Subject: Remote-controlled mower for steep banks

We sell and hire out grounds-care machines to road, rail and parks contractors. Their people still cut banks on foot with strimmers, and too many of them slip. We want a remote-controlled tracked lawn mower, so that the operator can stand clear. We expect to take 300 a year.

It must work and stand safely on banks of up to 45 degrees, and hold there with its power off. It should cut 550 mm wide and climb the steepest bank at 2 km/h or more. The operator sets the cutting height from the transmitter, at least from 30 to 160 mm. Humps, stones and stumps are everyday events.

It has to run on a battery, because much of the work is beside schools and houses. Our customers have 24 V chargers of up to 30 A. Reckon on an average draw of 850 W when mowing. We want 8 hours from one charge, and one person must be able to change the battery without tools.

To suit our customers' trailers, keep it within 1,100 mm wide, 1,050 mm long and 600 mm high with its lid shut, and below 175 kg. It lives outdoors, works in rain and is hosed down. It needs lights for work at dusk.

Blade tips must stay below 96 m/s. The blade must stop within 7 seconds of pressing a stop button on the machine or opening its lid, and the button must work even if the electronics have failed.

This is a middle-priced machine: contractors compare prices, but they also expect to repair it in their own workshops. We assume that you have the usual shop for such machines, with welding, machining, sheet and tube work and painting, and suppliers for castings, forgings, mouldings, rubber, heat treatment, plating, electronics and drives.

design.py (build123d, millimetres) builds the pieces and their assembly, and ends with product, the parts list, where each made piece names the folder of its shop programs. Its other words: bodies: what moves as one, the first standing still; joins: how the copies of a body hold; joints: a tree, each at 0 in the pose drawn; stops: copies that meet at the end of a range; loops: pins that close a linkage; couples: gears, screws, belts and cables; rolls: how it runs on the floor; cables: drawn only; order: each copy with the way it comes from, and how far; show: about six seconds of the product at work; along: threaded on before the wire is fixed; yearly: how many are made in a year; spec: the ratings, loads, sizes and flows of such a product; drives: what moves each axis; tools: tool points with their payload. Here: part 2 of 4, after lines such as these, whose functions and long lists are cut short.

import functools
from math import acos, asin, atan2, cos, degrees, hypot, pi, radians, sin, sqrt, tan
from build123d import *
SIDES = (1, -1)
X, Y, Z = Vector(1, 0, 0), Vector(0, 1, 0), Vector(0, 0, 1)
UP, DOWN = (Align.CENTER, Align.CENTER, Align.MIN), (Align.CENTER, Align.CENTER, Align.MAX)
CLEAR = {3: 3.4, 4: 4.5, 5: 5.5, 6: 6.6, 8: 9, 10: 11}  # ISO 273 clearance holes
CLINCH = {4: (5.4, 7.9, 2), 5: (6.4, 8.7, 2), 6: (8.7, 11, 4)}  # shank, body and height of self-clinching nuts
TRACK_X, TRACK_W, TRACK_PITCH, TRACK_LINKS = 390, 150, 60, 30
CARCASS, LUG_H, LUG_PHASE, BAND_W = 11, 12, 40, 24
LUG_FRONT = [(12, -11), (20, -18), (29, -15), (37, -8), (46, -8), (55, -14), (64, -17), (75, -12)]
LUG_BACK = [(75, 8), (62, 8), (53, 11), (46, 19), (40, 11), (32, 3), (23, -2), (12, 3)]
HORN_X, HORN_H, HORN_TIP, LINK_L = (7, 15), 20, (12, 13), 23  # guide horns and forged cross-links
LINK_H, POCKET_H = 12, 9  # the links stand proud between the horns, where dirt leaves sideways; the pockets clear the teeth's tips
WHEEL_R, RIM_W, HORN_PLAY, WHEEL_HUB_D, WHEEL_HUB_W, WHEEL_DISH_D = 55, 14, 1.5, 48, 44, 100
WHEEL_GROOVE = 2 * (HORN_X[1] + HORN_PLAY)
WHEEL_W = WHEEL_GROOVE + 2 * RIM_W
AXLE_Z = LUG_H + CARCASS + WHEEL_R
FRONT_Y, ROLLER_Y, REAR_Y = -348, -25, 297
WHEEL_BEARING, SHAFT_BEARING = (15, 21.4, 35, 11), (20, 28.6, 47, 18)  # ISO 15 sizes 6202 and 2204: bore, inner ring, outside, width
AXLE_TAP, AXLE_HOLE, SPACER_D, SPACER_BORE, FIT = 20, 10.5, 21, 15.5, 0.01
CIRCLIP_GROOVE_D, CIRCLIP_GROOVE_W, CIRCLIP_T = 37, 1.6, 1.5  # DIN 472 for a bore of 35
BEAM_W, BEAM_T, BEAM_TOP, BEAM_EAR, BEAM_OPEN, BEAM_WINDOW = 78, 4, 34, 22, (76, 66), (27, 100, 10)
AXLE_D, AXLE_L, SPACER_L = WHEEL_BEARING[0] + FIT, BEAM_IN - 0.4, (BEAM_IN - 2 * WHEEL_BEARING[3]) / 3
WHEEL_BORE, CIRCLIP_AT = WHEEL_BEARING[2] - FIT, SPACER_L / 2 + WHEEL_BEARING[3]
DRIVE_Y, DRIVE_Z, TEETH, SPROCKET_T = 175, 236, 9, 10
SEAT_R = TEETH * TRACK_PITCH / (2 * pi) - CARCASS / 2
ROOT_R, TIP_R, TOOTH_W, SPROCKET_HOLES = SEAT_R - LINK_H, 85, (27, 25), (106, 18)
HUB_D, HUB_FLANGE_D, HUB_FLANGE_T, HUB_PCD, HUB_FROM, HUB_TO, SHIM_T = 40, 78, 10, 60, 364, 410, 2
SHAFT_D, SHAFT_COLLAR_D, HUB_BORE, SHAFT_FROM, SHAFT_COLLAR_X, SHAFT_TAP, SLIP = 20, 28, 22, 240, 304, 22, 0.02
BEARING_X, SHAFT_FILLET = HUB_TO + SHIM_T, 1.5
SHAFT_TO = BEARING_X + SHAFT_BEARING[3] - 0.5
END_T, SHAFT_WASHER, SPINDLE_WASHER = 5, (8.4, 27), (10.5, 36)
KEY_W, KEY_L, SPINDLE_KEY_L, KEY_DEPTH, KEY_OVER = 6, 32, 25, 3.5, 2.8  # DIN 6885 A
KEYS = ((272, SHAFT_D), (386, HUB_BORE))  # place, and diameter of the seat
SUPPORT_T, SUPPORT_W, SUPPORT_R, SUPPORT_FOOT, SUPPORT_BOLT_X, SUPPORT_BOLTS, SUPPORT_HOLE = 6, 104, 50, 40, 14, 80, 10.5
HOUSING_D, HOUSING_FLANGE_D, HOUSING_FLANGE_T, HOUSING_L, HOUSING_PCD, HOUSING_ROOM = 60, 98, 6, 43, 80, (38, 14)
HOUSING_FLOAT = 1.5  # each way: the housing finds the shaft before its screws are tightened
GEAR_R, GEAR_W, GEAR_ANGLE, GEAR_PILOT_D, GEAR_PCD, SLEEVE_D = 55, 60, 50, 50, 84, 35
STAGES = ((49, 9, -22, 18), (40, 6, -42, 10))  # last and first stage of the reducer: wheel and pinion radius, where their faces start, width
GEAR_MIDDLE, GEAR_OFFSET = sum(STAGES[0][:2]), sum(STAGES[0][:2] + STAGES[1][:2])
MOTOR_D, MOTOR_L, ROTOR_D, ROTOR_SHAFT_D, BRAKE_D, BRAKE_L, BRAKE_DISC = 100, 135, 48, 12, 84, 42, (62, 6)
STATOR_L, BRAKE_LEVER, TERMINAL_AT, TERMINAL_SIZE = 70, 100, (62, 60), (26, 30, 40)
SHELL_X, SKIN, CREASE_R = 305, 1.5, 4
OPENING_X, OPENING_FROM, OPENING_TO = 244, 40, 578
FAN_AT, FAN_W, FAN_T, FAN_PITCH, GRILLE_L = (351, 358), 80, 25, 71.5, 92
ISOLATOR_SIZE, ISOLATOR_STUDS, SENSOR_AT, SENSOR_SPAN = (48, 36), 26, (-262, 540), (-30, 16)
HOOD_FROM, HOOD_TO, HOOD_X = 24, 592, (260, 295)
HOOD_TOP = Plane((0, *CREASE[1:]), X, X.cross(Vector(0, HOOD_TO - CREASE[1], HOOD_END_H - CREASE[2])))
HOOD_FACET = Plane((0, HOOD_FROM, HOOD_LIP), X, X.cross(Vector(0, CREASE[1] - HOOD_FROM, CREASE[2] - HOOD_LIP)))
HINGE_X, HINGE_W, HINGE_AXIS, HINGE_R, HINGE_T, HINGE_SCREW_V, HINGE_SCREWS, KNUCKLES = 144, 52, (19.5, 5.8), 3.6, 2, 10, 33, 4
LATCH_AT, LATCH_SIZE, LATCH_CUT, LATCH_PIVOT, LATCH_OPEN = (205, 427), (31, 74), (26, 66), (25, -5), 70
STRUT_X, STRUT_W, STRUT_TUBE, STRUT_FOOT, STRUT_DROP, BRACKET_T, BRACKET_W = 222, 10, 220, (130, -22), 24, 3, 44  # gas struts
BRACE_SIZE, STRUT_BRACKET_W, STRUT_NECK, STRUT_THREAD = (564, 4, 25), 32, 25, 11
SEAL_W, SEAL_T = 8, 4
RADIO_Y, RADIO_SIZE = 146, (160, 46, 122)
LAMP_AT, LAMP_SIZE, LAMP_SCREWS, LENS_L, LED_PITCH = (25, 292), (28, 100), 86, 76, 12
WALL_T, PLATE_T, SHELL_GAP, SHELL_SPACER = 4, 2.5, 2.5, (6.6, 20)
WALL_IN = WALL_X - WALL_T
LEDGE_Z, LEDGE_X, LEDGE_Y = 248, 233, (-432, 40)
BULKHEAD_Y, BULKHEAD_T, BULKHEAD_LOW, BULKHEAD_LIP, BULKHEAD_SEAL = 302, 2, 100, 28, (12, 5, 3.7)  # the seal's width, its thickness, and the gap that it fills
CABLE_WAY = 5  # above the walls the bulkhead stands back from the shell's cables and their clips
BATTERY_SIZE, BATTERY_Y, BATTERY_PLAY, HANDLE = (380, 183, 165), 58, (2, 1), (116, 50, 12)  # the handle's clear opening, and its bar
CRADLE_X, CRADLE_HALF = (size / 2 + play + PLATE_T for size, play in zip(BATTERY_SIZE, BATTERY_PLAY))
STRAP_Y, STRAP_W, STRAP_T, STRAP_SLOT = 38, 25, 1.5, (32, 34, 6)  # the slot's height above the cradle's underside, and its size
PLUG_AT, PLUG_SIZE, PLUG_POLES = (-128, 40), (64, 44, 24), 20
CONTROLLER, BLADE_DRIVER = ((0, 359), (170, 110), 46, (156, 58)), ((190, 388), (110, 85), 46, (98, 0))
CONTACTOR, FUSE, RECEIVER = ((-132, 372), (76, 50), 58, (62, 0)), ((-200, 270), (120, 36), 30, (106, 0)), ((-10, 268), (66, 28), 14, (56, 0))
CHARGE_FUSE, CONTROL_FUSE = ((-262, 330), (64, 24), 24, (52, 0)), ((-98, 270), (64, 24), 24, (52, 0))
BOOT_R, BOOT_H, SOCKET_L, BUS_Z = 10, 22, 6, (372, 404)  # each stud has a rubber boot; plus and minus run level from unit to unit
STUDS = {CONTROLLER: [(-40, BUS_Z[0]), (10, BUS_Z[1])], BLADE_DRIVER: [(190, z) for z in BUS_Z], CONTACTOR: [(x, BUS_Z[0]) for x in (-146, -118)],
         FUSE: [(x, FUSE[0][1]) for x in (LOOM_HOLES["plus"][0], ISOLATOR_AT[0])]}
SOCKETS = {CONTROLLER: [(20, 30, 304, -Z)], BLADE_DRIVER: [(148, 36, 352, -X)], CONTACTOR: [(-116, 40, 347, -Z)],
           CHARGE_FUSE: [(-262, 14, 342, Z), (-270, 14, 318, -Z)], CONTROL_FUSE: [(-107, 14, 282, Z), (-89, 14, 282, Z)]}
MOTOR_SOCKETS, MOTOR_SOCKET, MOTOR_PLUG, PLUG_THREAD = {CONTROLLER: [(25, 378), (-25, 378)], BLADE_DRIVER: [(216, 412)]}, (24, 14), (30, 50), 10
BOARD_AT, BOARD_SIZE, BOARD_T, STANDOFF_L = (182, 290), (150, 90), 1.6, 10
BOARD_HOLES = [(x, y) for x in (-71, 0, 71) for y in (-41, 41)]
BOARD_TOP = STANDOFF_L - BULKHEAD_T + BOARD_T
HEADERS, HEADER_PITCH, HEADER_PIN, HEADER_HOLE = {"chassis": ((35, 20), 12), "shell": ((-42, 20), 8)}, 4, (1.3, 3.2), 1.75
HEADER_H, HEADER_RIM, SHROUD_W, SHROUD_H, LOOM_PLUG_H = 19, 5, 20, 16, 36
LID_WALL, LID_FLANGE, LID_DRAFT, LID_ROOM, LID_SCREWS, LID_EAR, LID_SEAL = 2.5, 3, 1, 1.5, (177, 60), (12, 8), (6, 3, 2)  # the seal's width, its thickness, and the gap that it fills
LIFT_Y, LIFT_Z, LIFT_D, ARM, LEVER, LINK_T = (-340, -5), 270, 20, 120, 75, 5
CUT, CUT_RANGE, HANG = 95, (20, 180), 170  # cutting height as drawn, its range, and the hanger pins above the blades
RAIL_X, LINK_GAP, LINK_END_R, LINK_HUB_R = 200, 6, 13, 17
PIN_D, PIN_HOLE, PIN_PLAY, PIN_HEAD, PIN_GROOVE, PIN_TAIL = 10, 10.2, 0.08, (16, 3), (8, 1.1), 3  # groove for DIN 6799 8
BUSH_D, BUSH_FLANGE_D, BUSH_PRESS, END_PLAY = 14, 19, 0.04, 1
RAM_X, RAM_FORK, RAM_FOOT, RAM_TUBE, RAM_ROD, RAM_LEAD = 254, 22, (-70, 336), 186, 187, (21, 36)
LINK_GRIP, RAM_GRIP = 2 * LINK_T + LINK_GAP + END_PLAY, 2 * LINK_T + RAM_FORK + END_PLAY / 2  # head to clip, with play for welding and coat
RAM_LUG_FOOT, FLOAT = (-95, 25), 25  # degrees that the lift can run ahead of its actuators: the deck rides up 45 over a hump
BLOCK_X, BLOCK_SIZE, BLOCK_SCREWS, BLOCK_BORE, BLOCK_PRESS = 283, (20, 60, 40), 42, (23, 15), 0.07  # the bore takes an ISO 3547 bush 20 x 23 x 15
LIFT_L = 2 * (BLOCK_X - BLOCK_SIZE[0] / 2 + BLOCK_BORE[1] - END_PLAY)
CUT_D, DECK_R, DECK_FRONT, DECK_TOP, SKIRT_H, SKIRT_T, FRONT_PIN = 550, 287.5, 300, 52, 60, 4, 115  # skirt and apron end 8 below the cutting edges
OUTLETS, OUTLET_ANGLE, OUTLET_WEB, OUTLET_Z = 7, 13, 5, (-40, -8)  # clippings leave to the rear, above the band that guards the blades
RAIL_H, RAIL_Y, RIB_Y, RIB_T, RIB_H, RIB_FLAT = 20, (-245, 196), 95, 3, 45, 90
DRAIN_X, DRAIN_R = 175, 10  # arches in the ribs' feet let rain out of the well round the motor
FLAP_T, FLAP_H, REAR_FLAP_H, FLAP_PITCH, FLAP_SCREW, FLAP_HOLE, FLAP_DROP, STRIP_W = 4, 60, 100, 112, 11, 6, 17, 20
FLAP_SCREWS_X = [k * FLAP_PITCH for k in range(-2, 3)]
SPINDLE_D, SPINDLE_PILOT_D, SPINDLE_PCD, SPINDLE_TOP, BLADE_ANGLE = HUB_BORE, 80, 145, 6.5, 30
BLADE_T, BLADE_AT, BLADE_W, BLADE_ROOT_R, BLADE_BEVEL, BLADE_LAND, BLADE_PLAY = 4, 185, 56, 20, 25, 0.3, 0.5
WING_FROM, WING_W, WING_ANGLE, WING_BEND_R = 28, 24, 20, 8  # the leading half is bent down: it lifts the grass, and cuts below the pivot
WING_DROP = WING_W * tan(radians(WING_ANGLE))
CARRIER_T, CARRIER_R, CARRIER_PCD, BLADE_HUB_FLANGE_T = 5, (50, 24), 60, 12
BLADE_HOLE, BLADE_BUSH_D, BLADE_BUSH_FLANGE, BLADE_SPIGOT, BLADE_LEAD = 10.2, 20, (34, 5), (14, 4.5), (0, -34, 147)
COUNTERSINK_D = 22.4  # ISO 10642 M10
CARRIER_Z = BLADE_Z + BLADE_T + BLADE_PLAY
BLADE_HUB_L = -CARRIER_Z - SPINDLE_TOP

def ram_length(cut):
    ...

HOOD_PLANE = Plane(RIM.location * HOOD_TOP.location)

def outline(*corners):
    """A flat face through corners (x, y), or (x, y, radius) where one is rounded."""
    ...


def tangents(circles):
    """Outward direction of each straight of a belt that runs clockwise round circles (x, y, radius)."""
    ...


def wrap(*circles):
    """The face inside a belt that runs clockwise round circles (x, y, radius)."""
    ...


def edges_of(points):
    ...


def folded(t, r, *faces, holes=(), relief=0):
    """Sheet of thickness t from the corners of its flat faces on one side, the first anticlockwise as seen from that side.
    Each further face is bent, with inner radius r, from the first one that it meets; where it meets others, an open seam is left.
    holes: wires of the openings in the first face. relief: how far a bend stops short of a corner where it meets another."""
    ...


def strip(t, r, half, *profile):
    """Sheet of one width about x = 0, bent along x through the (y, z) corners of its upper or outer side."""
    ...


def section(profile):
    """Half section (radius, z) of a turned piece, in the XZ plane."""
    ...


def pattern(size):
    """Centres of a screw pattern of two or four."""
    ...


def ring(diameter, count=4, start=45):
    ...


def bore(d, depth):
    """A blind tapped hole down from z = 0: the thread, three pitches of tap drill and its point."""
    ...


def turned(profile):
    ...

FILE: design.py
def make_wheel():
    """Idler or road roller: its two dished rims straddle the guide horns, and run on the track's plain lanes."""
    hub, seat, dish = WHEEL_HUB_D / 2, WHEEL_BORE / 2, WHEEL_DISH_D / 2
    groove, web, half = WHEEL_GROOVE / 2, WHEEL_HUB_W / 2, WHEEL_W / 2
    outer = [(hub, groove), (WHEEL_R - 1, groove), (WHEEL_R, groove + 1), (WHEEL_R, half - 1), (WHEEL_R - 1, half), (dish + 0.5, half), (dish, half - 0.5), (dish, web)]
    inner = [(seat + 0.5, web), (seat, web - 0.5), (seat, CIRCLIP_AT + CIRCLIP_GROOVE_W), (CIRCLIP_GROOVE_D / 2, CIRCLIP_AT + CIRCLIP_GROOVE_W), (CIRCLIP_GROOVE_D / 2, CIRCLIP_AT), (seat, CIRCLIP_AT)]
    profile = outer + inner
    with BuildPart() as wheel:
        revolve(section(profile + [(r, -z) for r, z in profile[::-1]]), Axis.Z)
    return wheel.part


def make_axle():
    """Fixed in the beam by a screw at each end."""
    with BuildPart() as axle:
        Cylinder(AXLE_D / 2, AXLE_L)
        chamfer(axle.edges().filter_by(GeomType.CIRCLE), 0.5)
        for way in (0, 180):
            add(bore(10, AXLE_TAP).moved(Rot(way, 0, 0) * Pos(0, 0, AXLE_L / 2)), mode=Mode.SUBTRACT)
    return axle.part


def make_axle_spacer():
    with BuildPart() as spacer:
        with BuildSketch():
            Circle(SPACER_D / 2)
            Circle(SPACER_BORE / 2, mode=Mode.SUBTRACT)
        extrude(amount=SPACER_L)
    return spacer.part


def make_sprocket():
    """The track's links lie on the root circle, with 3.5 of play between the teeth; the first gap is toward +x."""
    root, tip = (w / 2 for w in TOOTH_W)
    foot = sqrt(ROOT_R ** 2 - root ** 2)
    with BuildPart() as sprocket:
        with BuildSketch():
            Circle(ROOT_R)
            with PolarLocations(0, TEETH, 180 / TEETH):
                add(outline((foot, -root), (TIP_R, -tip, 3), (TIP_R, tip, 3), (foot, root)))
            Circle(HUB_D / 2 + 0.15, mode=Mode.SUBTRACT)
            with PolarLocations(SPROCKET_HOLES[0] / 2, TEETH, 180 / TEETH):
                Circle(SPROCKET_HOLES[1] / 2, mode=Mode.SUBTRACT)
            with Locations(ring(HUB_PCD)):
                Circle(4, mode=Mode.SUBTRACT)
        extrude(amount=SPROCKET_T / 2, both=True)
    return sprocket.part


def hub(length, flange_from, flange_t):
    """Flanged hub with a broached keyway toward +x."""
    hole, r, big, top = HUB_BORE / 2, HUB_D / 2, HUB_FLANGE_D / 2, flange_from + flange_t
    with BuildPart() as part:
        revolve(section([(hole, 0.5), (hole + 0.5, 0), (r - 0.5, 0), (r, 0.5), (r, flange_from), (big, flange_from), (big, top), (r, top),
                         (r, length - 0.5), (r - 0.5, length), (hole + 0.5, length), (hole, length - 0.5)]), Axis.Z)
        Box(hole + KEY_OVER, KEY_W, length, align=(Align.MIN, Align.CENTER, Align.MIN), mode=Mode.SUBTRACT)
    return part.part


HUB_L, HUB_FLANGE_AT = HUB_TO - HUB_FROM, TRACK_X - SPROCKET_T / 2 - HUB_FLANGE_T - HUB_FROM


def make_sprocket_hub():
    with BuildPart() as part:
        add(hub(HUB_L, HUB_FLANGE_AT, HUB_FLANGE_T))
        with Locations((0, 0, HUB_L)), Locations(ring(HUB_PCD)):
            Hole(CLEAR[8] / 2)
    return part.part


SHAFT_L = SHAFT_TO - SHAFT_FROM
SHAFT_STEPS = [x - SHAFT_FROM for x in (SHAFT_COLLAR_X, HUB_FROM, HUB_TO - 0.3)]


def make_track_shaft():
    """Keyed into the gearbox and the sprocket hub; the outer end carries the bearing."""
    r, big, hub_seat, seat = (SHAFT_D - SLIP) / 2, SHAFT_COLLAR_D / 2, (HUB_BORE - SLIP) / 2, (SHAFT_D + FIT) / 2
    a, b, c = SHAFT_STEPS
    with BuildPart() as shaft:
        revolve(section([(0, 0), (r - 1, 0), (r, 1), (r, a), (big, a), (big, b), (hub_seat, b), (hub_seat, c - 1), (seat, c), (seat, SHAFT_L - 1), (seat - 1, SHAFT_L), (0, SHAFT_L)]), Axis.Z)
        fillet(shaft.edges().filter_by(GeomType.CIRCLE).filter_by_position(Axis.Z, a, a).sort_by(SortBy.RADIUS)[0], SHAFT_FILLET)
        for x, d in KEYS:
            with BuildSketch(Plane.YZ.offset(d / 2 - KEY_DEPTH)), Locations((0, x - SHAFT_FROM)):
                SlotOverall(KEY_L, KEY_W, rotation=90)
            extrude(amount=KEY_W, mode=Mode.SUBTRACT)
        for place in (Rot(180, 0, 0), Pos(0, 0, SHAFT_L)):
            add(bore(8, SHAFT_TAP).moved(place), mode=Mode.SUBTRACT)
    return shaft.part


def flat_washer(hole, outside, thick):
    with BuildPart() as washer:
        with BuildSketch():
            Circle(outside / 2)
            Circle(hole / 2, mode=Mode.SUBTRACT)
        extrude(amount=thick)
    return washer.part


def make_shaft_washer():
    """Thick enough to span a hub's bore under the end screw and its wedge-locking washers."""
    return flat_washer(*SHAFT_WASHER, END_T)


def make_spindle_washer():
    return flat_washer(*SPINDLE_WASHER, END_T)


SUPPORT_H = DRIVE_Z - AXLE_Z - BEAM_TOP


def make_sprocket_support():
    """Arched stand on the beam for the shaft's outer bearing; the housing floats in its wide hole until it is clamped. The origin is the shaft, on the outer face."""
    half, low = SUPPORT_W / 2, -SUPPORT_H
    with BuildPart() as support:
        add(folded(SUPPORT_T, SUPPORT_T, [(0, -half, low), (0, half, low), (0, half, half, SUPPORT_R), (0, -half, half, SUPPORT_R)],
                   [(0, -half, low), (0, half, low), (-SUPPORT_FOOT, half, low, 6), (-SUPPORT_FOOT, -half, low, 6)]))
        with BuildSketch(Plane.YZ):
            Circle(HOUSING_D / 2 + HOUSING_FLOAT)
            with Locations(ring(HOUSING_PCD)):
                Circle(3)
            with Locations((0, low + 50)):
                SlotOverall(54, 42)
        extrude(amount=-SUPPORT_T, mode=Mode.SUBTRACT)
        with Locations([(SUPPORT_BOLT_X - BEAM_W / 2, way * SUPPORT_BOLTS / 2, low + SUPPORT_T) for way in SIDES]):
            Hole(SUPPORT_HOLE / 2, SUPPORT_T)
    return support.part


HOUSING_FLANGE_AT = TRACK_X + BEAM_W / 2 - BEARING_X


def make_bearing_housing():
    """Capped flange housing for a self-aligning 2204 bearing, which is free to slide in it; the cap takes the track cover's buffer."""
    r, big, seat, room = HOUSING_D / 2, HOUSING_FLANGE_D / 2, SHAFT_BEARING[2] / 2, HOUSING_ROOM[0] / 2
    a, b, wide = HOUSING_FLANGE_AT, HOUSING_FLANGE_AT + HOUSING_FLANGE_T, SHAFT_BEARING[3]
    with BuildPart() as housing:
        revolve(section([(seat, 0.5), (seat + 0.5, 0), (r - 1, 0), (r, 1), (r, a), (big, a), (big, b), (r, b), (r, HOUSING_L - 2), (r - 2, HOUSING_L), (0, HOUSING_L),
                         (0, wide + HOUSING_ROOM[1]), (room, wide + HOUSING_ROOM[1]), (room, wide), (seat, wide)]), Axis.Z)
        with Locations((0, 0, b)), Locations(ring(HOUSING_PCD)):
            Hole(3 + HOUSING_FLOAT, HOUSING_FLANGE_T)
        Hole(3)
    return housing.part


# ---------------------------------------------------------------- deck lift

def make_lift_shaft():
    with BuildPart() as shaft:
        Cylinder(LIFT_D / 2, LIFT_L)
        chamfer(shaft.edges().filter_by(GeomType.CIRCLE), 1)
    return shaft.part


def make_bell_crank():
    """The arm along x carries the deck, the lever along y the tie rod."""
    with BuildPart() as crank:
        with BuildSketch() as plate:
            add([wrap((0, 0, LINK_HUB_R), (ARM, 0, LINK_END_R)), wrap((0, 0, LINK_HUB_R), (0, LEVER, LINK_END_R))])
            fillet(plate.vertices().sort_by_distance((LINK_HUB_R, LINK_HUB_R))[0], 25)
            Circle(LIFT_D / 2 + 0.15, mode=Mode.SUBTRACT)
            with Locations((ARM, 0), (0, LEVER)):
                Circle(BUSH_D / 2, mode=Mode.SUBTRACT)
        extrude(amount=LINK_T)
    return crank.part


def make_actuator_lever():
    """The deck's weight holds the front end of the slot against the actuator's pin. So the deck floats, and neither actuator can push against the other."""
    with BuildPart() as lever:
        with BuildSketch():
            add(wrap((0, 0, LINK_HUB_R), (0, LEVER, LINK_END_R), (LEVER * sin(radians(FLOAT)), LEVER * cos(radians(FLOAT)), LINK_END_R)))
            Circle(LIFT_D / 2 + 0.15, mode=Mode.SUBTRACT)
            SlotArc(Edge.make_circle(LEVER, start_angle=90 - FLOAT, end_angle=90), PIN_HOLE, mode=Mode.SUBTRACT)
        extrude(amount=LINK_T)
    return lever.part


LIFT_SPAN = LIFT_Y[1] - LIFT_Y[0]


def make_tie_rod():
    with BuildPart() as rod:
        with BuildSketch():
            SlotCenterPoint((LIFT_SPAN / 2, 0), (0, 0), 2 * LINK_END_R - 2)
            with Locations((0, 0), (LIFT_SPAN, 0)):
                Circle(PIN_HOLE / 2, mode=Mode.SUBTRACT)
        extrude(amount=LINK_T)
    return rod.part


BUSH_FLANGE_T = LINK_GAP - END_PLAY


def make_link_bush():
    """Pressed into a bell crank; its flange keeps the next link at its distance. z = 0 is the crank's face."""
    r, big, hole = (BUSH_D + BUSH_PRESS) / 2, BUSH_FLANGE_D / 2, PIN_D / 2
    with BuildPart() as bush:
        revolve(section([(hole, -LINK_T), (r - 0.5, -LINK_T), (r, 0.5 - LINK_T), (r, 0), (big, 0), (big, BUSH_FLANGE_T), (hole, BUSH_FLANGE_T)]), Axis.Z)
    return bush.part


def clevis_pin(grip):
    """The head bears on z = 0, the shank points to -z."""
    r, groove, a = (PIN_D - PIN_PLAY) / 2, PIN_GROOVE[0] / 2, -grip
    b = a - PIN_GROOVE[1]
    with BuildPart() as pin:
        revolve(section([(0, b - PIN_TAIL), (r - 1, b - PIN_TAIL), (r, b - PIN_TAIL + 1), (r, b), (groove, b), (groove, a), (r, a), (r, 0),
                         (PIN_HEAD[0] / 2, 0), (PIN_HEAD[0] / 2, PIN_HEAD[1]), (0, PIN_HEAD[1])]), Axis.Z)
    return pin.part


def make_link_pin():
    return clevis_pin(LINK_GRIP)


def make_actuator_pin():
    return clevis_pin(RAM_GRIP)


def make_pivot_block():
    """Holds a lift shaft's bush; the blind bore opens to -x."""
    with BuildPart() as block:
        Box(*BLOCK_SIZE, align=(Align.CENTER, Align.CENTER, Align.MIN))
        with Locations(Plane((-BLOCK_SIZE[0] / 2, 0, LIFT_Z - LEDGE_Z), Y, -X)):
            Hole(BLOCK_BORE[0] / 2, BLOCK_BORE[1])
        chamfer(block.edges().filter_by(GeomType.CIRCLE).sort_by(Axis.X)[0], 0.5)
        with Locations((0, 0, BLOCK_SIZE[2])), Locations(pattern((0, BLOCK_SCREWS))):
            Hole(CLEAR[6] / 2)
    return block.part


# ---------------------------------------------------------------- deck and blades

def make_deck_top():
    """Round behind, square in front, where it is bent down to guard the blades and carry the flap. The origin is the spindle."""
    x, y = DECK_R, -DECK_FRONT
    with BuildPart() as deck:
        add(strip(PLATE_T, PLATE_T, x, (y, -SKIRT_H), (y, 0), (0, 0)))
        Cylinder(DECK_R, PLATE_T, 180, align=(Align.CENTER, Align.MIN, Align.MAX))
        Hole(SPINDLE_PILOT_D / 2 + 0.15, PLATE_T)
        with Locations(ring(SPINDLE_PCD)):
            Hole(CLEAR[8] / 2, PLATE_T)
        with Locations(Plane.XZ.offset(DECK_FRONT)), Locations([(at, -FLAP_DROP) for at in FLAP_SCREWS_X]):
            Hole(CLINCH[5][0] / 2, PLATE_T)
    return deck.part


def make_deck_skirt():
    """Guards the blades behind and at the sides, to 8 mm below them. The webs between its outlets hold the band off the blades when the mower backs into a stump."""
    front = 2 * PLATE_T - DECK_FRONT
    with BuildPart() as skirt:
        with BuildSketch(Plane.XY.offset(-PLATE_T)):
            for r, mode in ((DECK_R, Mode.ADD), (DECK_R - SKIRT_T, Mode.SUBTRACT)):
                with BuildLine():
                    Polyline((-r, 0), (-r, front), (r, front), (r, 0))
                    ThreePointArc((r, 0), (0, r), (-r, 0))
                make_face(mode=mode)
        extrude(amount=PLATE_T - SKIRT_H)
        cut = section([(DECK_R + way * 2 * PLATE_T, z) for way, z in zip((-1, 1, 1, -1), sorted(OUTLET_Z * 2))])
        for k in range(OUTLETS):
            middle = 90 + (k - (OUTLETS - 1) / 2) * (OUTLET_ANGLE + OUTLET_WEB)
            revolve(cut.rotate(Axis.Z, middle - OUTLET_ANGLE / 2), Axis.Z, OUTLET_ANGLE, mode=Mode.SUBTRACT)
    return skirt.part


def make_deck_rail():
    """Stiffens the deck and rises to the two hanger pins."""
    front, rear, high, r = -FRONT_PIN, LIFT_SPAN - FRONT_PIN, HANG - DECK_TOP, LINK_END_R
    with BuildPart() as rail:
        with BuildSketch():
            add(outline((RAIL_Y[0], 0), (RAIL_Y[1], 0), (rear + r, high - 4), (rear - r + 1, high + 4), (RAIL_Y[1] - 38, RAIL_H, 10), (front + 25, RAIL_H, 10),
                        (front + r, high), (front - r, high), (front - 25, RAIL_H, 10), (RAIL_Y[0], RAIL_H, 10)))
            with Locations((front, high), (rear, high)):
                Circle(r + 1)
                Circle(PIN_HOLE / 2, mode=Mode.SUBTRACT)
        extrude(amount=LINK_T)
    return rail.part


def make_deck_rib():
    """From rail to rail, ahead of and behind the motor: the two keep its bounce and rocking over 100 Hz, twice the blade's speed."""
    with BuildPart() as rib:
        with BuildSketch(Plane.XZ):
            add(outline((-RAIL_X, 0), (RAIL_X, 0), (RAIL_X, RAIL_H), (RIB_FLAT, RIB_H, 20), (-RIB_FLAT, RIB_H, 20), (-RAIL_X, RAIL_H)))
            with Locations(pattern((2 * DRAIN_X, 0))):
                Circle(DRAIN_R, mode=Mode.SUBTRACT)
        extrude(amount=RIB_T / 2, both=True)
    return rib.part


def flap_corners(high):
    hem, root = FLAP_SCREW - high, -FLAP_SCREW
    slits = [(x + FLAP_PITCH / 2 + dx, *p) for x in FLAP_SCREWS_X[:-1] for dx, *p in ((-3, hem), (-3, root, 2.5), (3, root, 2.5), (3, hem))]
    return [(-DECK_R, hem, 6), *slits, (DECK_R, hem, 6), (DECK_R, FLAP_SCREW), (-DECK_R, FLAP_SCREW)]


def flap(high):
    """Rubber guard in five fingers; y = 0 is the line of its screws."""
    with BuildPart() as guard:
        with BuildSketch():
            add(outline(*flap_corners(high)))
            with Locations([(x, 0) for x in FLAP_SCREWS_X]):
                Circle(FLAP_HOLE / 2, mode=Mode.SUBTRACT)
        extrude(amount=FLAP_T)
    return guard.part


def make_flap():
    return flap(FLAP_H)


def make_rear_flap():
    """Hangs behind the deck's outlets, to below them at the lowest cut."""
    return flap(REAR_FLAP_H)


def make_flap_strip():
    with BuildPart() as bar:
        with BuildSketch():
            RectangleRounded(2 * DECK_R - 4, STRIP_W, 3)
            with Locations([(x, 0) for x in FLAP_SCREWS_X]):
                Circle(CLEAR[5] / 2, mode=Mode.SUBTRACT)
        extrude(amount=PLATE_T)
    return bar.part


def make_blade_hub():
    with BuildPart() as part:
        add(hub(BLADE_HUB_L, CARRIER_T, BLADE_HUB_FLANGE_T))
        with Locations((0, 0, BLADE_HUB_L)), Locations(ring(CARRIER_PCD)):
            Hole(4)
    return part.part


def make_blade_carrier():
    with BuildPart() as carrier:
        with BuildSketch():
            add(wrap((-BLADE_AT, 0, CARRIER_R[1]), (0, 0, CARRIER_R[0]), (BLADE_AT, 0, CARRIER_R[1]), (0, 0, CARRIER_R[0])))
            Circle(HUB_D / 2 + 0.15, mode=Mode.SUBTRACT)
            with Locations(ring(CARRIER_PCD)):
                Circle(CLEAR[8] / 2, mode=Mode.SUBTRACT)
            with Locations(pattern((2 * BLADE_AT, 0))):
                Circle(BLADE_SPIGOT[0] / 2, mode=Mode.SUBTRACT)
        extrude(amount=CARRIER_T)
    return carrier.part


BLADE_L = round(sqrt(CUT_D ** 2 - BLADE_W ** 2) / 2 - BLADE_AT, 1)


WING_EDGE = Vector(0, -BLADE_W / 2, BLADE_T - WING_DROP) + Vector(0, sin(radians(WING_ANGLE)), -cos(radians(WING_ANGLE))) * (BLADE_T - BLADE_LAND)


@functools.cache
def blade_blank():
    """z = 0 is the underside of the root."""
    half, r, crease = BLADE_W / 2, BLADE_ROOT_R, WING_W - BLADE_W / 2
    body = [(-r, -r, r - 1), (r - 6, -r, 8), (WING_FROM - 3, crease), (BLADE_L, crease), (BLADE_L, half), (WING_FROM, half), (0, r), (-r, r, r - 1)]
    wing = [(WING_FROM, crease, BLADE_T), (BLADE_L, crease, BLADE_T), (BLADE_L, -half, BLADE_T - WING_DROP), (WING_FROM, -half, BLADE_T - WING_DROP)]
    with BuildPart() as blank:
        add(folded(BLADE_T, WING_BEND_R, [(x, y, BLADE_T, *corner) for x, y, *corner in body], wing))
        with Locations((0, 0, BLADE_T)):
            Hole(BLADE_BUSH_D / 2 + 0.2, BLADE_T)
    return blank.part


def make_blade():
    """Swinging tip blade; the wing's edge is ground. Blades are fitted in pairs that match within 1 g."""
    y, z, wide = WING_EDGE.Y, WING_EDGE.Z, 3 * BLADE_T
    rise = tan(radians(WING_ANGLE + BLADE_BEVEL))
    with BuildPart() as blade:
        add(blade_blank())
        with BuildSketch(Plane.YZ.offset(WING_FROM)):
            Polygon((y - 2, z - 2 * rise), (y + wide, z + wide * rise), (y - 2, z + wide * rise), align=None)
        extrude(amount=BLADE_L, mode=Mode.SUBTRACT)
    return blade.part


def make_blade_bush():
    """Hardened shoulder bush on which a blade swings. Its spigot takes the blade's pull into the carrier, and the screw's head lies sunk in its flange. z = 0 is the blade's underside."""
    r, (big, thick), high, hole = BLADE_BUSH_D / 2, BLADE_BUSH_FLANGE, BLADE_T + BLADE_PLAY, BLADE_HOLE / 2
    spigot, top, sink = BLADE_SPIGOT[0] / 2 - SLIP, high + BLADE_SPIGOT[1], COUNTERSINK_D / 2
    with BuildPart() as bush:
        revolve(section([(hole, sink - hole - thick), (sink, -thick), (big / 2, -thick), (big / 2, 0), (r, 0), (r, high), (spigot, high), (spigot, top - 0.4), (spigot - 0.4, top), (hole, top)]), Axis.Z)
    return bush.part


def header_pins(name):
    longest = HEADERS[name][1]
    return [((k - (ways - 1) / 2) * HEADER_PITCH, (1 - row) * HEADER_PITCH) for row, ways in enumerate((longest, longest - 1, longest)) for k in range(ways)]


def make_control_board():
    """Takes the receiver's pulses, and switches contactor, brakes, lift and lamps."""
    with BuildPart() as board:
        with BuildSketch():
            Rectangle(*BOARD_SIZE)
            with Locations(BOARD_HOLES):
                Circle(1.6, mode=Mode.SUBTRACT)
            for name, (place, _) in HEADERS.items():
                with Locations(place), Locations(header_pins(name)):
                    Circle(HEADER_HOLE / 2, mode=Mode.SUBTRACT)
        extrude(amount=BOARD_T)
    return board.part


LID_SIZE, LID_ROOF = [size + 2 * LID_ROOM for size in BOARD_SIZE], BOARD_TOP + HEADER_H


def shroud(name):
    """Length and width of the part of a header that stands out through the board's cover."""
    return HEADERS[name][1] * HEADER_PITCH + 8, SHROUD_W


def cover_blank():
    """The outside of the board's cover; z = 0 lies on the bulkhead."""
    (wide, _, gap), (ear, seat) = LID_SEAL, LID_EAR
    grown = lambda by: [size + 2 * by for size in LID_SIZE]
    with BuildPart() as blank:
        with BuildSketch(Plane.XY.offset(gap)):
            RectangleRounded(*grown(LID_WALL), 2 + LID_WALL)
        extrude(amount=LID_ROOF + LID_WALL - gap, taper=LID_DRAFT)
        fillet(blank.edges().group_by(Axis.Z)[-1], LID_WALL)
        with BuildSketch(Plane.XY.offset(gap)):
            RectangleRounded(*grown(wide), 2 + wide)
            with Locations(pattern((0, LID_SCREWS[1]))):
                SlotCenterToCenter(LID_SCREWS[0], ear)
        extrude(amount=LID_FLANGE)
        with Locations(pattern(LID_SCREWS)):  # the bosses stand on the bulkhead, and set the seal's squeeze
            Cylinder(ear / 2 - 1, seat, align=UP)
        flange = blank.faces().filter_by(Plane.XY).filter_by_position(Axis.Z, gap + LID_FLANGE, gap + LID_FLANGE)[0]
        fillet([edge for wire in flange.inner_wires() for edge in wire.edges()], 0.8)
    return blank.part


def make_board_cover():
    """Seals the board against the bulkhead, presses on the flange seals of its two headers, and lets its two lights be seen."""
    gap = LID_SEAL[2]
    with BuildPart() as cover:
        add(cover_blank())
        with BuildSketch(Plane.XY.offset(gap)):
            RectangleRounded(*LID_SIZE, 2)
        extrude(amount=LID_ROOF - gap, taper=LID_DRAFT, mode=Mode.SUBTRACT)
        fillet(cover.faces().filter_by(Plane.XY).sort_by(Axis.Z)[-2].edges(), 1)
        with BuildSketch(), Locations(pattern(LID_SCREWS)):
            Circle(CLEAR[5] / 2 + 0.15)
        extrude(amount=LID_EAR[1], taper=LID_DRAFT, mode=Mode.SUBTRACT)
        with BuildSketch(Plane.XY.offset(LID_ROOF)):
            for name, (place, _) in HEADERS.items():
                with Locations(place):
                    RectangleRounded(*[size + 2 for size in shroud(name)], 4)
        extrude(amount=LID_WALL, mode=Mode.SUBTRACT)
    return cover.part


# ---------------------------------------------------------------- bought units

TRACK_WHEELS = ((FRONT_Y, AXLE_Z, WHEEL_R), (DRIVE_Y, DRIVE_Z, SEAT_R), (REAR_Y, AXLE_Z, WHEEL_R))


@functools.cache
def track_runs():
    """Straights and wraps along the cords, from the front idler upward: length, wheel, outward direction, and the angle turned."""
    ways, runs = tangents(TRACK_WHEELS), []
    for k, (a, b) in enumerate(edges_of(TRACK_WHEELS)):
        turn = (ways[k] - ways[(k + 1) % 3]) % (2 * pi)
        runs += [(sqrt((b[0] - a[0]) ** 2 + (b[1] - a[1]) ** 2 - (b[2] - a[2]) ** 2), a, ways[k], 0), (turn * (b[2] + CARCASS / 2), b, ways[k], turn)]
    return runs


def track_place(link):
    """Frame on the track's inner face at a link: x across, y along, z outward."""
    total = sum(run[0] for run in track_runs())
    along = (LUG_PHASE + link * total / TRACK_LINKS) % total
    for length, (y, z, r), way, turn in track_runs():
        if along <= length:
            out = Vector(0, cos(way - turn * along / length), sin(way - turn * along / length))
            return Plane(Vector(0, y, z) + out * r + out.cross(X) * (0 if turn else along), X, out)
        along -= length

def make_track():
    """Endless rubber track with staggered wavy blocks beside a centre band."""
    loop = lambda grow: Plane.YZ * wrap(*[(y, z, r + grow) for y, z, r in TRACK_WHEELS])
    with BuildPart() as block:
        with BuildSketch(Plane.XY.offset(CARCASS - 5)):
            with BuildLine():
                Spline(LUG_FRONT)
                Line(LUG_FRONT[-1], LUG_BACK[0])
                Spline(LUG_BACK)
                Line(LUG_BACK[-1], LUG_FRONT[0])
            make_face()
        extrude(amount=LUG_H + 5)
        with Locations((61, -3, CARCASS + LUG_H)):
            Cylinder(5, LUG_H, mode=Mode.SUBTRACT)
    with BuildPart() as horns:
        with BuildSketch(Plane.YZ):
            Polygon((-LINK_L / 2, 3), (-LINK_L / 2, 0), (-HORN_TIP[1] / 2, -HORN_H), (HORN_TIP[1] / 2, -HORN_H), (LINK_L / 2, 0), (LINK_L / 2, 3), align=None)
        extrude(amount=HORN_X[1], both=True)
        with BuildSketch(Plane.XZ):
            half = [(HORN_X[1], 3), (HORN_X[1], -HORN_H / 2), (HORN_TIP[0], -HORN_H), (HORN_X[0], -HORN_H), (HORN_X[0], -LINK_H)]
            Polygon([(-x, z) for x, z in half] + half[::-1], align=None)
        extrude(amount=LINK_L, both=True, mode=Mode.INTERSECT)
    links, gaps = ([track_place(k + shift).location for k in range(TRACK_LINKS)] for shift in (0, 0.5))
    pad, ground = Solid.make_box(BAND_W - 2, TRACK_PITCH / 2, 4.5).moved(Pos(1 - BAND_W / 2, -TRACK_PITCH / 4, CARCASS - 1.5)), Solid.make_box(400, 1000, 10).moved(Pos(-200, -500, -10))
    blocks = [part.moved(place) for part, places in ((block.part, links), (block.part.mirror(Plane.YZ), gaps), (pad, gaps)) for place in places]
    blocks = [part - ground if part.bounding_box().min.Z < -0.01 else part for part in blocks]
    with BuildPart() as track:
        extrude(loop(CARCASS), TRACK_W / 2, both=True)
        extrude(loop(0), TRACK_W / 2, both=True, mode=Mode.SUBTRACT)
        with Locations(gaps):
            Box(2 * HORN_X[0], TRACK_PITCH - LINK_L, 2 * POCKET_H, mode=Mode.SUBTRACT)
        add(blocks + [horns.part.moved(place) for place in links], clean=False)
    return track.part


def make_gear_case():
    """Two-stage spur reducer; z = 0 lies on the chassis wall, the motor is toward +x."""
    top, bottom = STAGES[0][2] + 0.2, STAGES[1][2] - STAGES[1][3] - 0.2
    with BuildPart() as case:
        extrude(wrap((0, 0, GEAR_R), (GEAR_OFFSET, 0, GEAR_R)), -GEAR_W)
        chamfer(case.edges().group_by(Axis.Z)[0], 3)
        Cylinder(GEAR_PILOT_D / 2, WALL_T, align=UP)
        extrude(Pos(0, 0, bottom) * wrap((0, 0, GEAR_R - 5), (GEAR_OFFSET, 0, GEAR_R - 5)), top - bottom, mode=Mode.SUBTRACT)
        Cylinder(SLEEVE_D / 2 + 0.05, 3 * GEAR_W, mode=Mode.SUBTRACT)
        with Locations((GEAR_MIDDLE, 0, -GEAR_W / 2 - 5)):
            Cylinder(6.05, GEAR_W - 15, mode=Mode.SUBTRACT)
        with Locations((GEAR_OFFSET, 0, bottom)):
            Hole(ROTOR_SHAFT_D / 2 + 0.05, GEAR_W + bottom)
        with Locations(ring(GEAR_PCD)):
            Hole(4, 16)
    return case.part


SLEEVE_END = SHAFT_FROM - 1 - WALL_IN


def make_gear_output():
    """Hollow output shaft with the last wheel; the reducer's teeth are drawn at their pitch circles"""
    wheel, _, face, wide = STAGES[0]
    with BuildPart() as output:
        with Locations((0, 0, SLEEVE_END)):
            Cylinder(SLEEVE_D / 2, SHAFT_COLLAR_X - WALL_IN - SLEEVE_END, align=UP)
        with Locations((0, 0, face)):
            Cylinder(wheel - 0.1, wide, align=DOWN)
        Cylinder(SHAFT_D / 2, 3 * GEAR_W, mode=Mode.SUBTRACT)
        chamfer(output.edges().filter_by(GeomType.CIRCLE).group_by(Axis.Z)[-1].sort_by(SortBy.RADIUS)[0], SHAFT_FILLET)
        Box(SHAFT_D / 2 + KEY_OVER, KEY_W, 3 * GEAR_W, align=(Align.MIN, Align.CENTER, Align.CENTER), mode=Mode.SUBTRACT)
    return output.part


def make_gear_cluster():
    """Wheel of the first stage and pinion of the last, on one shaft."""
    (_, pinion, top, _), (wheel, _, face, wide) = STAGES
    return turned([(0, top + 9), (6, top + 9), (6, top), (pinion, top), (pinion, face), (wheel - 0.1, face), (wheel - 0.1, face - wide), (6, face - wide), (6, face - wide - 5), (0, face - wide - 5)])


def make_track_motor():
    """Case and end shields, with the terminal box toward +x; z = 0 lies on the reducer."""
    r, hole = MOTOR_D / 2, ROTOR_SHAFT_D / 2 + 0.05
    with BuildPart() as motor:
        revolve(section([(hole, 0), (r, 0), (r, -12), (r - 3, -12), (r - 3, 14 - MOTOR_L), (r, 14 - MOTOR_L), (r, 3 - MOTOR_L), (r - 3, -MOTOR_L), (hole, -MOTOR_L),
                         (hole, 12 - MOTOR_L), (r - 6, 12 - MOTOR_L), (r - 6, -10), (hole, -10)]), Axis.Z)
        with Locations((TERMINAL_AT[0] - 4, 0, -TERMINAL_AT[1])):
            Box(*TERMINAL_SIZE)
    return motor.part


def make_track_stator():
    """Laminations with their winding heads."""
    r, hole, end = MOTOR_D / 2 - 6, ROTOR_D / 2 + 0.5, -30 - STATOR_L
    return turned([(hole, -30), (hole + 4, -16), (r - 4, -16), (r - 4, -30), (r, -30), (r, end), (r - 4, end), (r - 4, end - 14), (hole + 4, end - 14), (hole, end)])


def make_track_rotor():
    """Magnet rotor, with the first pinion at one end of its shaft and the brake's disc at the other."""
    shaft, r, tip, disc = ROTOR_SHAFT_D / 2, ROTOR_D / 2, GEAR_W + STAGES[1][2] - 0.5, -MOTOR_L - 8
    return turned([(0, tip), (shaft, tip), (shaft, -10.2), (10, -10.2), (10, -30), (r, -30), (r, -30 - STATOR_L), (10, -30 - STATOR_L), (10, 12.2 - MOTOR_L), (shaft, 12.2 - MOTOR_L), (shaft, disc),
                   (BRAKE_DISC[0] / 2, disc), (BRAKE_DISC[0] / 2, disc - BRAKE_DISC[1]), (0, disc - BRAKE_DISC[1])])


def make_track_brake():
    """Friction plate, sprung armature and coil, drawn released. The lever toward +x frees it by hand for towing; it is reached with the battery out."""
    r, hole, room, end = BRAKE_D / 2, ROTOR_SHAFT_D / 2 + 1, BRAKE_DISC[0] / 2 + 2, -8.2 - BRAKE_DISC[1]
    with BuildPart() as brake:
        revolve(section([(hole, 0), (r, 0), (r, -8), (r - 4, -8), (r - 4, -14), (r, -14), (r, 4 - BRAKE_L), (r - 4, -BRAKE_L), (0, -BRAKE_L), (0, end), (room, end), (room, -7.8), (hole, -7.8)]), Axis.Z)
        with Locations(Plane((BRAKE_LEVER, 0, -BRAKE_L / 2), Y, X)):
            Cylinder(4, BRAKE_LEVER - room, align=DOWN)
            Cylinder(8, 20, align=DOWN)
    return brake.part


def make_blade_motor():
    """Finned case with a flange; z = 0 lies on the deck."""
    with BuildPart() as motor:
        revolve(section([(15.05, -PLATE_T), (SPINDLE_PILOT_D / 2, -PLATE_T), (SPINDLE_PILOT_D / 2, 0), (84, 0), (84, 12), (54, 12), (54, 130), (49, 135), (0, 135),
                         (0, 126), (15.05, 126), (15.05, 110.2), (35.5, 110.2), (35.5, 29.8), (15.05, 29.8)]), Axis.Z)
        with Locations((0, 0, 70)), PolarLocations(56, 20, 9):
            Box(10, 3, 100)
        with Locations(BLADE_LEAD):
            Cylinder(12, 12, align=DOWN)
        with Locations((0, 0, 12)), Locations(ring(SPINDLE_PCD)):
            Hole(4, 12)
    return motor.part


SPINDLE_END = CARRIER_Z + 1
SPINDLE_KEY_Z = (SPINDLE_END - SPINDLE_TOP) / 2


def make_blade_rotor():
    r = (SPINDLE_D - SLIP) / 2
    with BuildPart() as rotor:
        revolve(section([(0, SPINDLE_END + 26), (5, SPINDLE_END + 26), (5, SPINDLE_END), (r - 1, SPINDLE_END), (r, SPINDLE_END + 1), (r, -SPINDLE_TOP), (15, -SPINDLE_TOP),
                         (15, 30), (35, 30), (35, 110), (15, 110), (15, 125), (0, 125)]), Axis.Z)
        with BuildSketch(Plane.YZ.offset(SPINDLE_D / 2 - KEY_DEPTH)), Locations((0, SPINDLE_KEY_Z)):
            SlotOverall(SPINDLE_KEY_L, KEY_W, rotation=90)
        extrude(amount=KEY_W, mode=Mode.SUBTRACT)
    return rotor.part


def make_actuator():
    """Screw actuator with its motor above; the origin is the rear eye, the rod runs along +x, the pin along z."""
    with BuildPart() as case:
        with BuildSketch():
            SlotCenterPoint((10, 0), (0, 0), 20)
            Circle(PIN_D / 2, mode=Mode.SUBTRACT)
        extrude(amount=RAM_FORK / 2 - END_PLAY, both=True)
        with BuildSketch(Plane.YZ.offset(21)):
            SlotCenterPoint((18, 0), (0, 0), 40)
        extrude(amount=32)
        with BuildSketch(Plane.YZ.offset(53)):
            RectangleRounded(30, 34, 9)
        extrude(amount=RAM_TUBE - 53)
        with Locations(Plane.YZ.offset(53)), Locations((36, 0)):
            Cylinder(19, 88, align=UP)
        with Locations(Plane.YZ.offset(RAM_TUBE)):
            Hole(10.05, RAM_TUBE - (ram_length(CUT_RANGE[0]) - RAM_ROD))
    return case.part


def make_actuator_rod():
    with BuildPart() as rod:
        with Locations(Plane.YZ.offset(10)):
            Cylinder(10, RAM_ROD + 10, align=DOWN)
        Cylinder(PIN_D / 2, 30, mode=Mode.SUBTRACT)
    return rod.part


def make_strut_tube():
    """It hangs from the hood: with the rod down, the oil damps the end of the opening."""
    with BuildPart() as tube:
        Cylinder(8, STRUT_W - 0.4)
        with Locations(Plane.YZ.offset(6)):
            Cylinder(4, STRUT_NECK - 6, align=UP)
        with Locations(Plane.YZ.offset(STRUT_NECK)):
            Cylinder(7.5, STRUT_TUBE - STRUT_NECK, align=UP)
        with Locations(Plane.YZ.offset(STRUT_TUBE)):
            Hole(3.05, STRUT_TUBE - STRUT_NECK - 2)
        Cylinder(4.05, STRUT_W, mode=Mode.SUBTRACT)
    return tube.part


def make_strut_rod():
    with BuildPart() as rod:
        Cylinder(8, STRUT_W - 0.4)
        with Locations(Plane.YZ):
            Cylinder(3, STRUT_TUBE - 9, align=DOWN)
        Cylinder(4.05, STRUT_W, mode=Mode.SUBTRACT)
    return rod.part


def knuckles(*numbers):
    return [Plane.YZ.offset((k + 0.5) * HINGE_W / KNUCKLES - HINGE_W / 2) for k in numbers]


def make_hinge():
    """Fixed leaf with two knuckles and the pin; the origin is on the axis."""
    along, high = HINGE_AXIS
    with BuildPart() as hinge:
        with BuildSketch(Plane.XY.offset(-high)):
            add(outline((-HINGE_W / 2, 4 - along, 5), (HINGE_W / 2, 4 - along, 5), (HINGE_W / 2, 0), (-HINGE_W / 2, 0)))
            with Locations([(x, HINGE_SCREW_V - along) for x, _ in pattern((HINGE_SCREWS, 0))]):
                Circle(CLEAR[4] / 2, mode=Mode.SUBTRACT)
        extrude(amount=HINGE_T)
        with Locations([(x, -along / 2, HINGE_T - high) for x, _ in pattern((HINGE_W / 2 - 2, 0))]):  # seams beside the screws' pads
            Box(0.5, along, 0.6, mode=Mode.SUBTRACT)
        with Locations(knuckles(0, 2)):
            Cylinder(HINGE_R, HINGE_W / KNUCKLES - 0.4)
            with Locations((-1, -high / 2)):
                Box(2, high, HINGE_W / KNUCKLES - 0.4)
        with Locations(Plane.YZ):
            Cylinder(1.5, HINGE_W - 0.2)
    return hinge.part


def make_hinge_leaf():
    """Moving leaf; it lies under the hood's front facet, along +y."""
    top = (HOOD_FACET.origin - Vector(0, *HINGE_AXIS)).dot(HOOD_FACET.z_dir) - SKIN
    with BuildPart() as leaf:
        with Locations((0, HINGE_R + 0.4, top)):
            Box(HINGE_W, 24, HINGE_T, align=(Align.CENTER, Align.MIN, Align.MAX))
        with Locations(knuckles(1, 3)):
            Cylinder(HINGE_R, HINGE_W / KNUCKLES - 0.4)
            with Locations((HINGE_R, top - HINGE_T / 2)):
                Box(3, HINGE_T, HINGE_W / KNUCKLES - 0.4)
        with Locations(Plane.YZ):
            Cylinder(1.55, HINGE_W, mode=Mode.SUBTRACT)
    return leaf.part


def make_latch():
    """Flush bezel and cup, which snaps into the hood; z = 0 is the hood's top."""
    wide, long = LATCH_CUT[0] - 0.2, LATCH_CUT[1] - 0.2
    with BuildPart() as latch:
        with BuildSketch():
            RectangleRounded(*LATCH_SIZE, 2)
        extrude(amount=2.5)
        chamfer(latch.edges().group_by(Axis.Z)[-1], 1)
        Box(wide, long, 12, align=DOWN)
        with BuildSketch(Plane.XZ):
            Polygon((-wide / 2 - 0.6, -SKIN), (-wide / 2, -7), (wide / 2, -7), (wide / 2 + 0.6, -SKIN), align=None)
        extrude(amount=10, both=True)
        Box(wide - 3, long - 3, 30, mode=Mode.SUBTRACT)
        with Locations(Plane.YZ), Locations(LATCH_PIVOT):
            Cylinder(1.5, wide)
    return latch.part


def make_latch_lever():
    """Lever and pawl: the pawl hooks under the rear ledge and swings down when the lever is lifted."""
    y, z = LATCH_PIVOT
    ledge = lambda along, up: tuple(HOOD_TOP.to_local_coords(Vector(0, along, up)) - Vector(0, LATCH_AT[1], 0))[1:]
    pawl = [(y - 3, z), (y - 3, ledge(OPENING_TO, -SKIN - 4)[1]), ledge(OPENING_TO + 6, -SKIN - 4), ledge(OPENING_TO + 6, -SKIN), ledge(OPENING_TO - 9, -SKIN), (y + 2, z)]
    with BuildPart() as lever:
        with BuildSketch(Plane.YZ):
            add(outline((-29, 0), (y - 4, 0), (y - 4, z), (y + 2, z), (y + 2, 2.5, 2), (-29, 2.5)))
            with Locations(LATCH_PIVOT):
                Circle(4)
        extrude(amount=LATCH_CUT[0] / 2 - 1.8, both=True)
        with BuildSketch(Plane.YZ):
            add(outline(*pawl))
        extrude(amount=5, both=True)
        with Locations(Plane.YZ), Locations(LATCH_PIVOT):
            Cylinder(1.55, LATCH_CUT[0], mode=Mode.SUBTRACT)
    return lever.part


def make_hood_seal():
    """Cushions the hood, whose lip sinks 1.5 into its 4 mm. Rain enters by the vents and drains below, so all that lies in the bay is sealed by itself."""
    edge = lambda inset: outline((inset - HOOD_X[0], HOOD_FROM + inset, 3), (HOOD_X[0] - inset, HOOD_FROM + inset, 3), (HOOD_X[1] - inset, HOOD_TO - inset, 3), (inset - HOOD_X[1], HOOD_TO - inset, 3))
    with BuildPart() as seal:
        with BuildSketch():
            add(edge(-0.8))
            add(edge(SEAL_W - 0.8), mode=Mode.SUBTRACT)
        extrude(amount=SEAL_T)
    return seal.part


def make_lamp():
    """Base of a six-LED lamp; it shines along z."""
    with BuildPart() as lamp:
        with BuildSketch():
            RectangleRounded(*LAMP_SIZE, 10)
            with Locations(pattern((0, LAMP_SCREWS))):
                Circle(CLEAR[4] / 2, mode=Mode.SUBTRACT)
        extrude(amount=4)
    return lamp.part


def make_lamp_lens():
    with BuildPart() as lens:
        with BuildSketch():
            RectangleRounded(LAMP_SIZE[0] - 4, LENS_L, 9)
        extrude(amount=5)
        chamfer(lens.edges().group_by(Axis.Z)[-1], 1.5)
        with Locations((0, 0, 5)), GridLocations(0, LED_PITCH, 1, 6):
            Cone(5.7, 3, 3, align=UP)
    return lens.part


def make_transmitter():
    """Hand transmitter, standing with its back to the nose; the origin is under its middle, on the hood."""
    wide, deep, high = RADIO_SIZE
    x, back, foot = wide / 2, Plane.XZ.offset(deep / 2), 6
    case = outline((-x, foot, 16), (x, foot, 16), (x + 2, high - 4, 14), (0, high + 7, 300), (-x - 2, high - 4, 14))
    with BuildPart() as radio:
        with BuildSketch(Plane.XZ):
            add(case)
        extrude(amount=deep / 2, both=True)
        fillet(radio.edges().group_by(Axis.Y)[0] + radio.edges().group_by(Axis.Y)[-1], 6)
        with BuildSketch(Plane.XZ):  # seam between the case's halves
            add(offset(case, 1, mode=Mode.PRIVATE))
            add(offset(case, -0.5, mode=Mode.PRIVATE), mode=Mode.SUBTRACT)
        extrude(amount=0.3, both=True, mode=Mode.SUBTRACT)
        with BuildSketch(Plane.YZ.offset(x - 2)), Locations((6, 92)):  # slot of the trim wheel
            SlotOverall(20, 3, rotation=90)
        extrude(amount=6, mode=Mode.SUBTRACT)
        with BuildSketch(back):  # bosses of the upper screws
            for side in SIDES:
                add(wrap((side * 52, 114, 8), (side * 45, 104, 5)))
        extrude(amount=3)
        with BuildSketch(back):  # battery door, its catch and two grips
            add(outline((-36, foot + 6), (36, foot + 6), (36, 62, 9), (-36, 62, 9)))
            with Locations((0, 68)):
                Rectangle(28, 8)
            with Locations((-67, 78), (67, 78)):
                SlotOverall(58, 5, rotation=90)
        extrude(amount=2)
        with BuildSketch(back), Locations((0, 104)):
            Rectangle(48, 36)
        extrude(amount=-1, mode=Mode.SUBTRACT)
        with Locations(back):
            with Locations((-52, 114, 3), (52, 114, 3), (-67, 24), (67, 24)):
                CounterBoreHole(3, 4.5, 1.5, 10)
            with Locations((66, 114)):  # reset hole
                Hole(1.5, 6)
            with Locations((69, 14)):  # jack
                Hole(2.5, 8)
        with BuildSketch(Plane.YZ):  # feet
            add(outline((-deep / 2 - 3, -8), (deep / 2, -8), (deep / 2, 12), (0, 12), (0, 32), (-deep / 2 - 3, 32, 2)))
        feet = extrude(amount=6, both=True, mode=Mode.PRIVATE)
        add([feet.moved(Pos(side * 54, 0, 0)) for side in SIDES])
        with BuildSketch(Plane.XZ.offset(-10)), Locations((0, high + 5)):  # aerial cap
            RectangleRounded(56, 22, 6)
        extrude(amount=9, both=True)
        with Locations(Plane.XZ.offset(-deep / 2)), Locations((-42, 76), (42, 76)):  # sticks
            Cylinder(24, 3, align=DOWN)
            Cylinder(4, 24, align=DOWN)
        with Locations([Location((side * (x - 6), 8, high - 10), (0, side * 25, 0)) for side in SIDES]):  # toggle switches
            Cone(3.5, 2, 22, align=UP)
        split(bisect_by=Plane((0, 0, 0), X, HOOD_PLANE.z_dir))
    return radio.part


def make_battery():
    """24 V 145 Ah pack with its management board inside and a socket. Its handle hinges over the middle, and is drawn folded down"""
    wide, clear, bar = HANDLE
    with BuildPart() as pack:
        Box(*BATTERY_SIZE, align=UP)
        fillet(pack.edges(), 5)
        with BuildSketch(Plane.XY.offset(BATTERY_SIZE[2] + 1)):
            add(outline((-wide / 2 - bar, 0), (wide / 2 + bar, 0), (wide / 2 + bar, clear + bar, 20), (-wide / 2 - bar, clear + bar, 20)))
            add(outline((-wide / 2, 0), (wide / 2, 0), (wide / 2, clear, 8), (-wide / 2, clear, 8)), mode=Mode.SUBTRACT)
        extrude(amount=bar)
        with Locations([(x, 0, BATTERY_SIZE[2]) for x, _ in pattern((wide + bar, 0))]):
            Box(2 * bar, bar, bar + 2, align=UP)
        with Locations((*PLUG_AT, BATTERY_SIZE[2])):
            Box(PLUG_SIZE[0] - 12, PLUG_SIZE[1] - 20, 20, align=DOWN, mode=Mode.SUBTRACT)
    return pack.part


def make_battery_plug():
    with BuildPart() as plug:
        Box(*PLUG_SIZE, align=UP)
        fillet(plug.edges().filter_by(Axis.Z), 4)
        Box(PLUG_SIZE[0] - 12, PLUG_SIZE[1] - 20, 19, align=DOWN)
    return plug.part


def make_battery_strap():
    """Threaded under the cradle and in through the slots of its cheeks, so that it stays there when it is undone."""
    high, x = PLATE_T + BATTERY_SIZE[2], BATTERY_SIZE[0] / 2
    half = lambda t: [(CRADLE_X + t, -t, 5 + t), (CRADLE_X + t, STRAP_SLOT[0] + t), (x + t, STRAP_SLOT[0] + t), (x + t, high + t, 5 + t)]
    with BuildPart() as strap:
        with BuildSketch(Plane.XZ):
            for t, mode in ((STRAP_T, Mode.ADD), (0, Mode.SUBTRACT)):
                add(outline(*half(t), *[(-p[0], *p[1:]) for p in half(t)[::-1]]), mode=mode)
        extrude(amount=STRAP_W / 2, both=True)
        with Locations((x - 60, 0, high)):  # cam buckle
            Box(42, 32, 11, align=UP)
    return strap.part


def on_unit(size, x, z, up=0):
    return size[0][0] - x, z - size[0][1], up


def unit(size, screw, fins=0):
    """An electrical unit on a foot with screw holes, with its booted studs and its sockets; z = 0 lies on the bulkhead."""
    _, (long, wide), high, screws = size
    with BuildPart() as case:
        with BuildSketch():
            RectangleRounded(long, wide, 4)
            with Locations(pattern(screws)):
                Circle(CLEAR[screw] / 2, mode=Mode.SUBTRACT)
        extrude(amount=3)
        Box(screws[0] - 14, wide, high, align=UP)
        if fins:
            with Locations((0, 0, high)), GridLocations((screws[0] - 20) / fins, 0, fins, 1):
                Box(5, wide, 8, align=DOWN, mode=Mode.SUBTRACT)
        for x, z in STUDS.get(size, []):
            with Locations(on_unit(size, x, z, high - 8)):
                Cylinder(BOOT_R, BOOT_H + 8, align=UP)
        for x, up, z, way in SOCKETS.get(size, []):
            with Locations(Plane(on_unit(size, x, z, up), Z, (-way.X, way.Z, 0))):
                Cylinder(6, SOCKET_L, align=UP)
        for x, z in MOTOR_SOCKETS.get(size, []):
            with Locations(on_unit(size, x, z)):
                Cylinder(MOTOR_SOCKET[0] / 2, MOTOR_SOCKET[1], align=DOWN)
    return case.part


def make_motor_plug():
    """Keyed plug with its screw ring; z = 0 is the ring's mouth."""
    r, long, hole = MOTOR_PLUG[0] / 2, MOTOR_PLUG[1], MOTOR_SOCKET[0] / 2
    return turned([(0, PLUG_THREAD), (hole, PLUG_THREAD), (hole, 0), (r, 0), (r, 18), (r - 2, 18), (r - 2, long - 12), (r - 5, long), (0, long)])


def header(name):
    """Its flange seals under the board's cover, and the catch on its shroud holds the plug; z = 0 lies on the board."""
    (long, wide), catch = shroud(name), HEADER_H + SHROUD_H - 8
    with BuildPart() as part:
        with BuildSketch():
            RectangleRounded(long + 2 * HEADER_RIM, wide + 2 * HEADER_RIM, 6)
        extrude(amount=HEADER_H)
        with BuildSketch(Plane.XY.offset(HEADER_H)):
            RectangleRounded(long, wide, 3)
        extrude(amount=SHROUD_H)
        with BuildSketch(Plane.YZ):
            Polygon((wide / 2, catch), (wide / 2 + 0.7, catch), (wide / 2, catch + 4), align=None)
        extrude(amount=4, both=True)
        with Locations(header_pins(name)):
            Cylinder(HEADER_PIN[0] / 2, HEADER_PIN[1], align=DOWN)
    return part.part


def loom_plug(name):
    """Its sleeve latches over the header's shroud; z = 0 is the shroud's end."""
    (long, wide), sleeve = shroud(name), SHROUD_H - LID_WALL - 1.5
    with BuildPart() as plug:
        with BuildSketch(Plane.XY.offset(-sleeve)):
            RectangleRounded(long + 3.2, wide + 3.2, 4.6)
        extrude(amount=LOOM_PLUG_H)
        with BuildSketch():
            RectangleRounded(long + 0.2, wide + 0.2, 3.1)
        extrude(amount=-sleeve, mode=Mode.SUBTRACT)
        with Locations((0, wide / 2, -8)):
            Box(9, 4, 5, align=UP, mode=Mode.SUBTRACT)
    return plug.part


def make_board_seal():
    wide, thick, _ = LID_SEAL
    with BuildPart() as seal:
        with BuildSketch():
            RectangleRounded(*[size + 2 * wide for size in LID_SIZE], 2 + wide)
            RectangleRounded(*LID_SIZE, 2, mode=Mode.SUBTRACT)
        extrude(amount=thick)
    return seal.part


def make_bulkhead_seal():
    with BuildPart() as seal:
        Box(2 * (WALL_IN - CABLE_WAY), *BULKHEAD_SEAL[:2], align=UP)
    return seal.part


def make_track_controller():
    return unit(CONTROLLER, 5, fins=14)


def make_blade_driver():
    return unit(BLADE_DRIVER, 5, fins=8)


def make_contactor():
    return unit(CONTACTOR, 5)


def make_main_fuse():
    return unit(FUSE, 5)


def make_charge_fuse():
    return unit(CHARGE_FUSE, 5)


def make_control_fuse():
    return unit(CONTROL_FUSE, 5)


def make_receiver():
    return unit(RECEIVER, 4)


def panel_part(thread, behind, *head):
    """A device that sits in a round hole: its head (radius, z) stands on z = 0, its barrel lies behind."""
    return turned([(0, -behind), (thread / 2, -behind), (thread / 2, 0), *head, (0, head[-1][1])])


def make_stop_button():
    return panel_part(22, 40, (15, 0), (15, 6), (9, 6), (9, 14), (20, 14), (20, 20), (14, 25))


def make_meter():
    return panel_part(22, 30, (14.5, 0), (14.5, 3), (12, 4))


def make_light_switch():
    return panel_part(22, 30, (13, 0), (12, 2), (9, 2), (9, 3.5))


def make_charge_socket():
    return panel_part(22, 26, (17, 0), (17, 3), (13, 3), (13, 9), (7, 10), (6, 15))


def make_isolator():
    """Its neck and key stand up through the desk; the two booted studs point down."""
    d, deep = ISOLATOR_SIZE
    with BuildPart() as switch:
        with Locations((0, 0, -SKIN)):
            Cylinder(d / 2, deep, align=DOWN)
            Cylinder(11, 14, align=UP)
            Box(6, 20, 28, align=UP)
        with Locations([(0, y, -SKIN - deep) for _, y in pattern((0, ISOLATOR_STUDS))]):
            Cylinder(BOOT_R, BOOT_H, align=DOWN)
    return switch.part


def make_aerial():
    return panel_part(12, 12, (18, 0), (18, 8), (14, 13))


def make_hood_sensor():
    """Threaded all along: its two nuts set its face 3 mm under the shut hood."""
    return turned([(0, SENSOR_SPAN[0]), (6, SENSOR_SPAN[0]), (6, SENSOR_SPAN[1]), (0, SENSOR_SPAN[1])])


def make_fan():
    with BuildPart() as fan:
        with BuildSketch():
            RectangleRounded(FAN_W, FAN_W, 4)
            Circle(FAN_W / 2 - 2, mode=Mode.SUBTRACT)
            Circle(15)
            with PolarLocations(26, 7):
                Rectangle(28, 2, rotation=20)
            with Locations(pattern((FAN_PITCH, FAN_PITCH))):
                Circle(2, mode=Mode.SUBTRACT)
        extrude(amount=-FAN_T)
    return fan.part
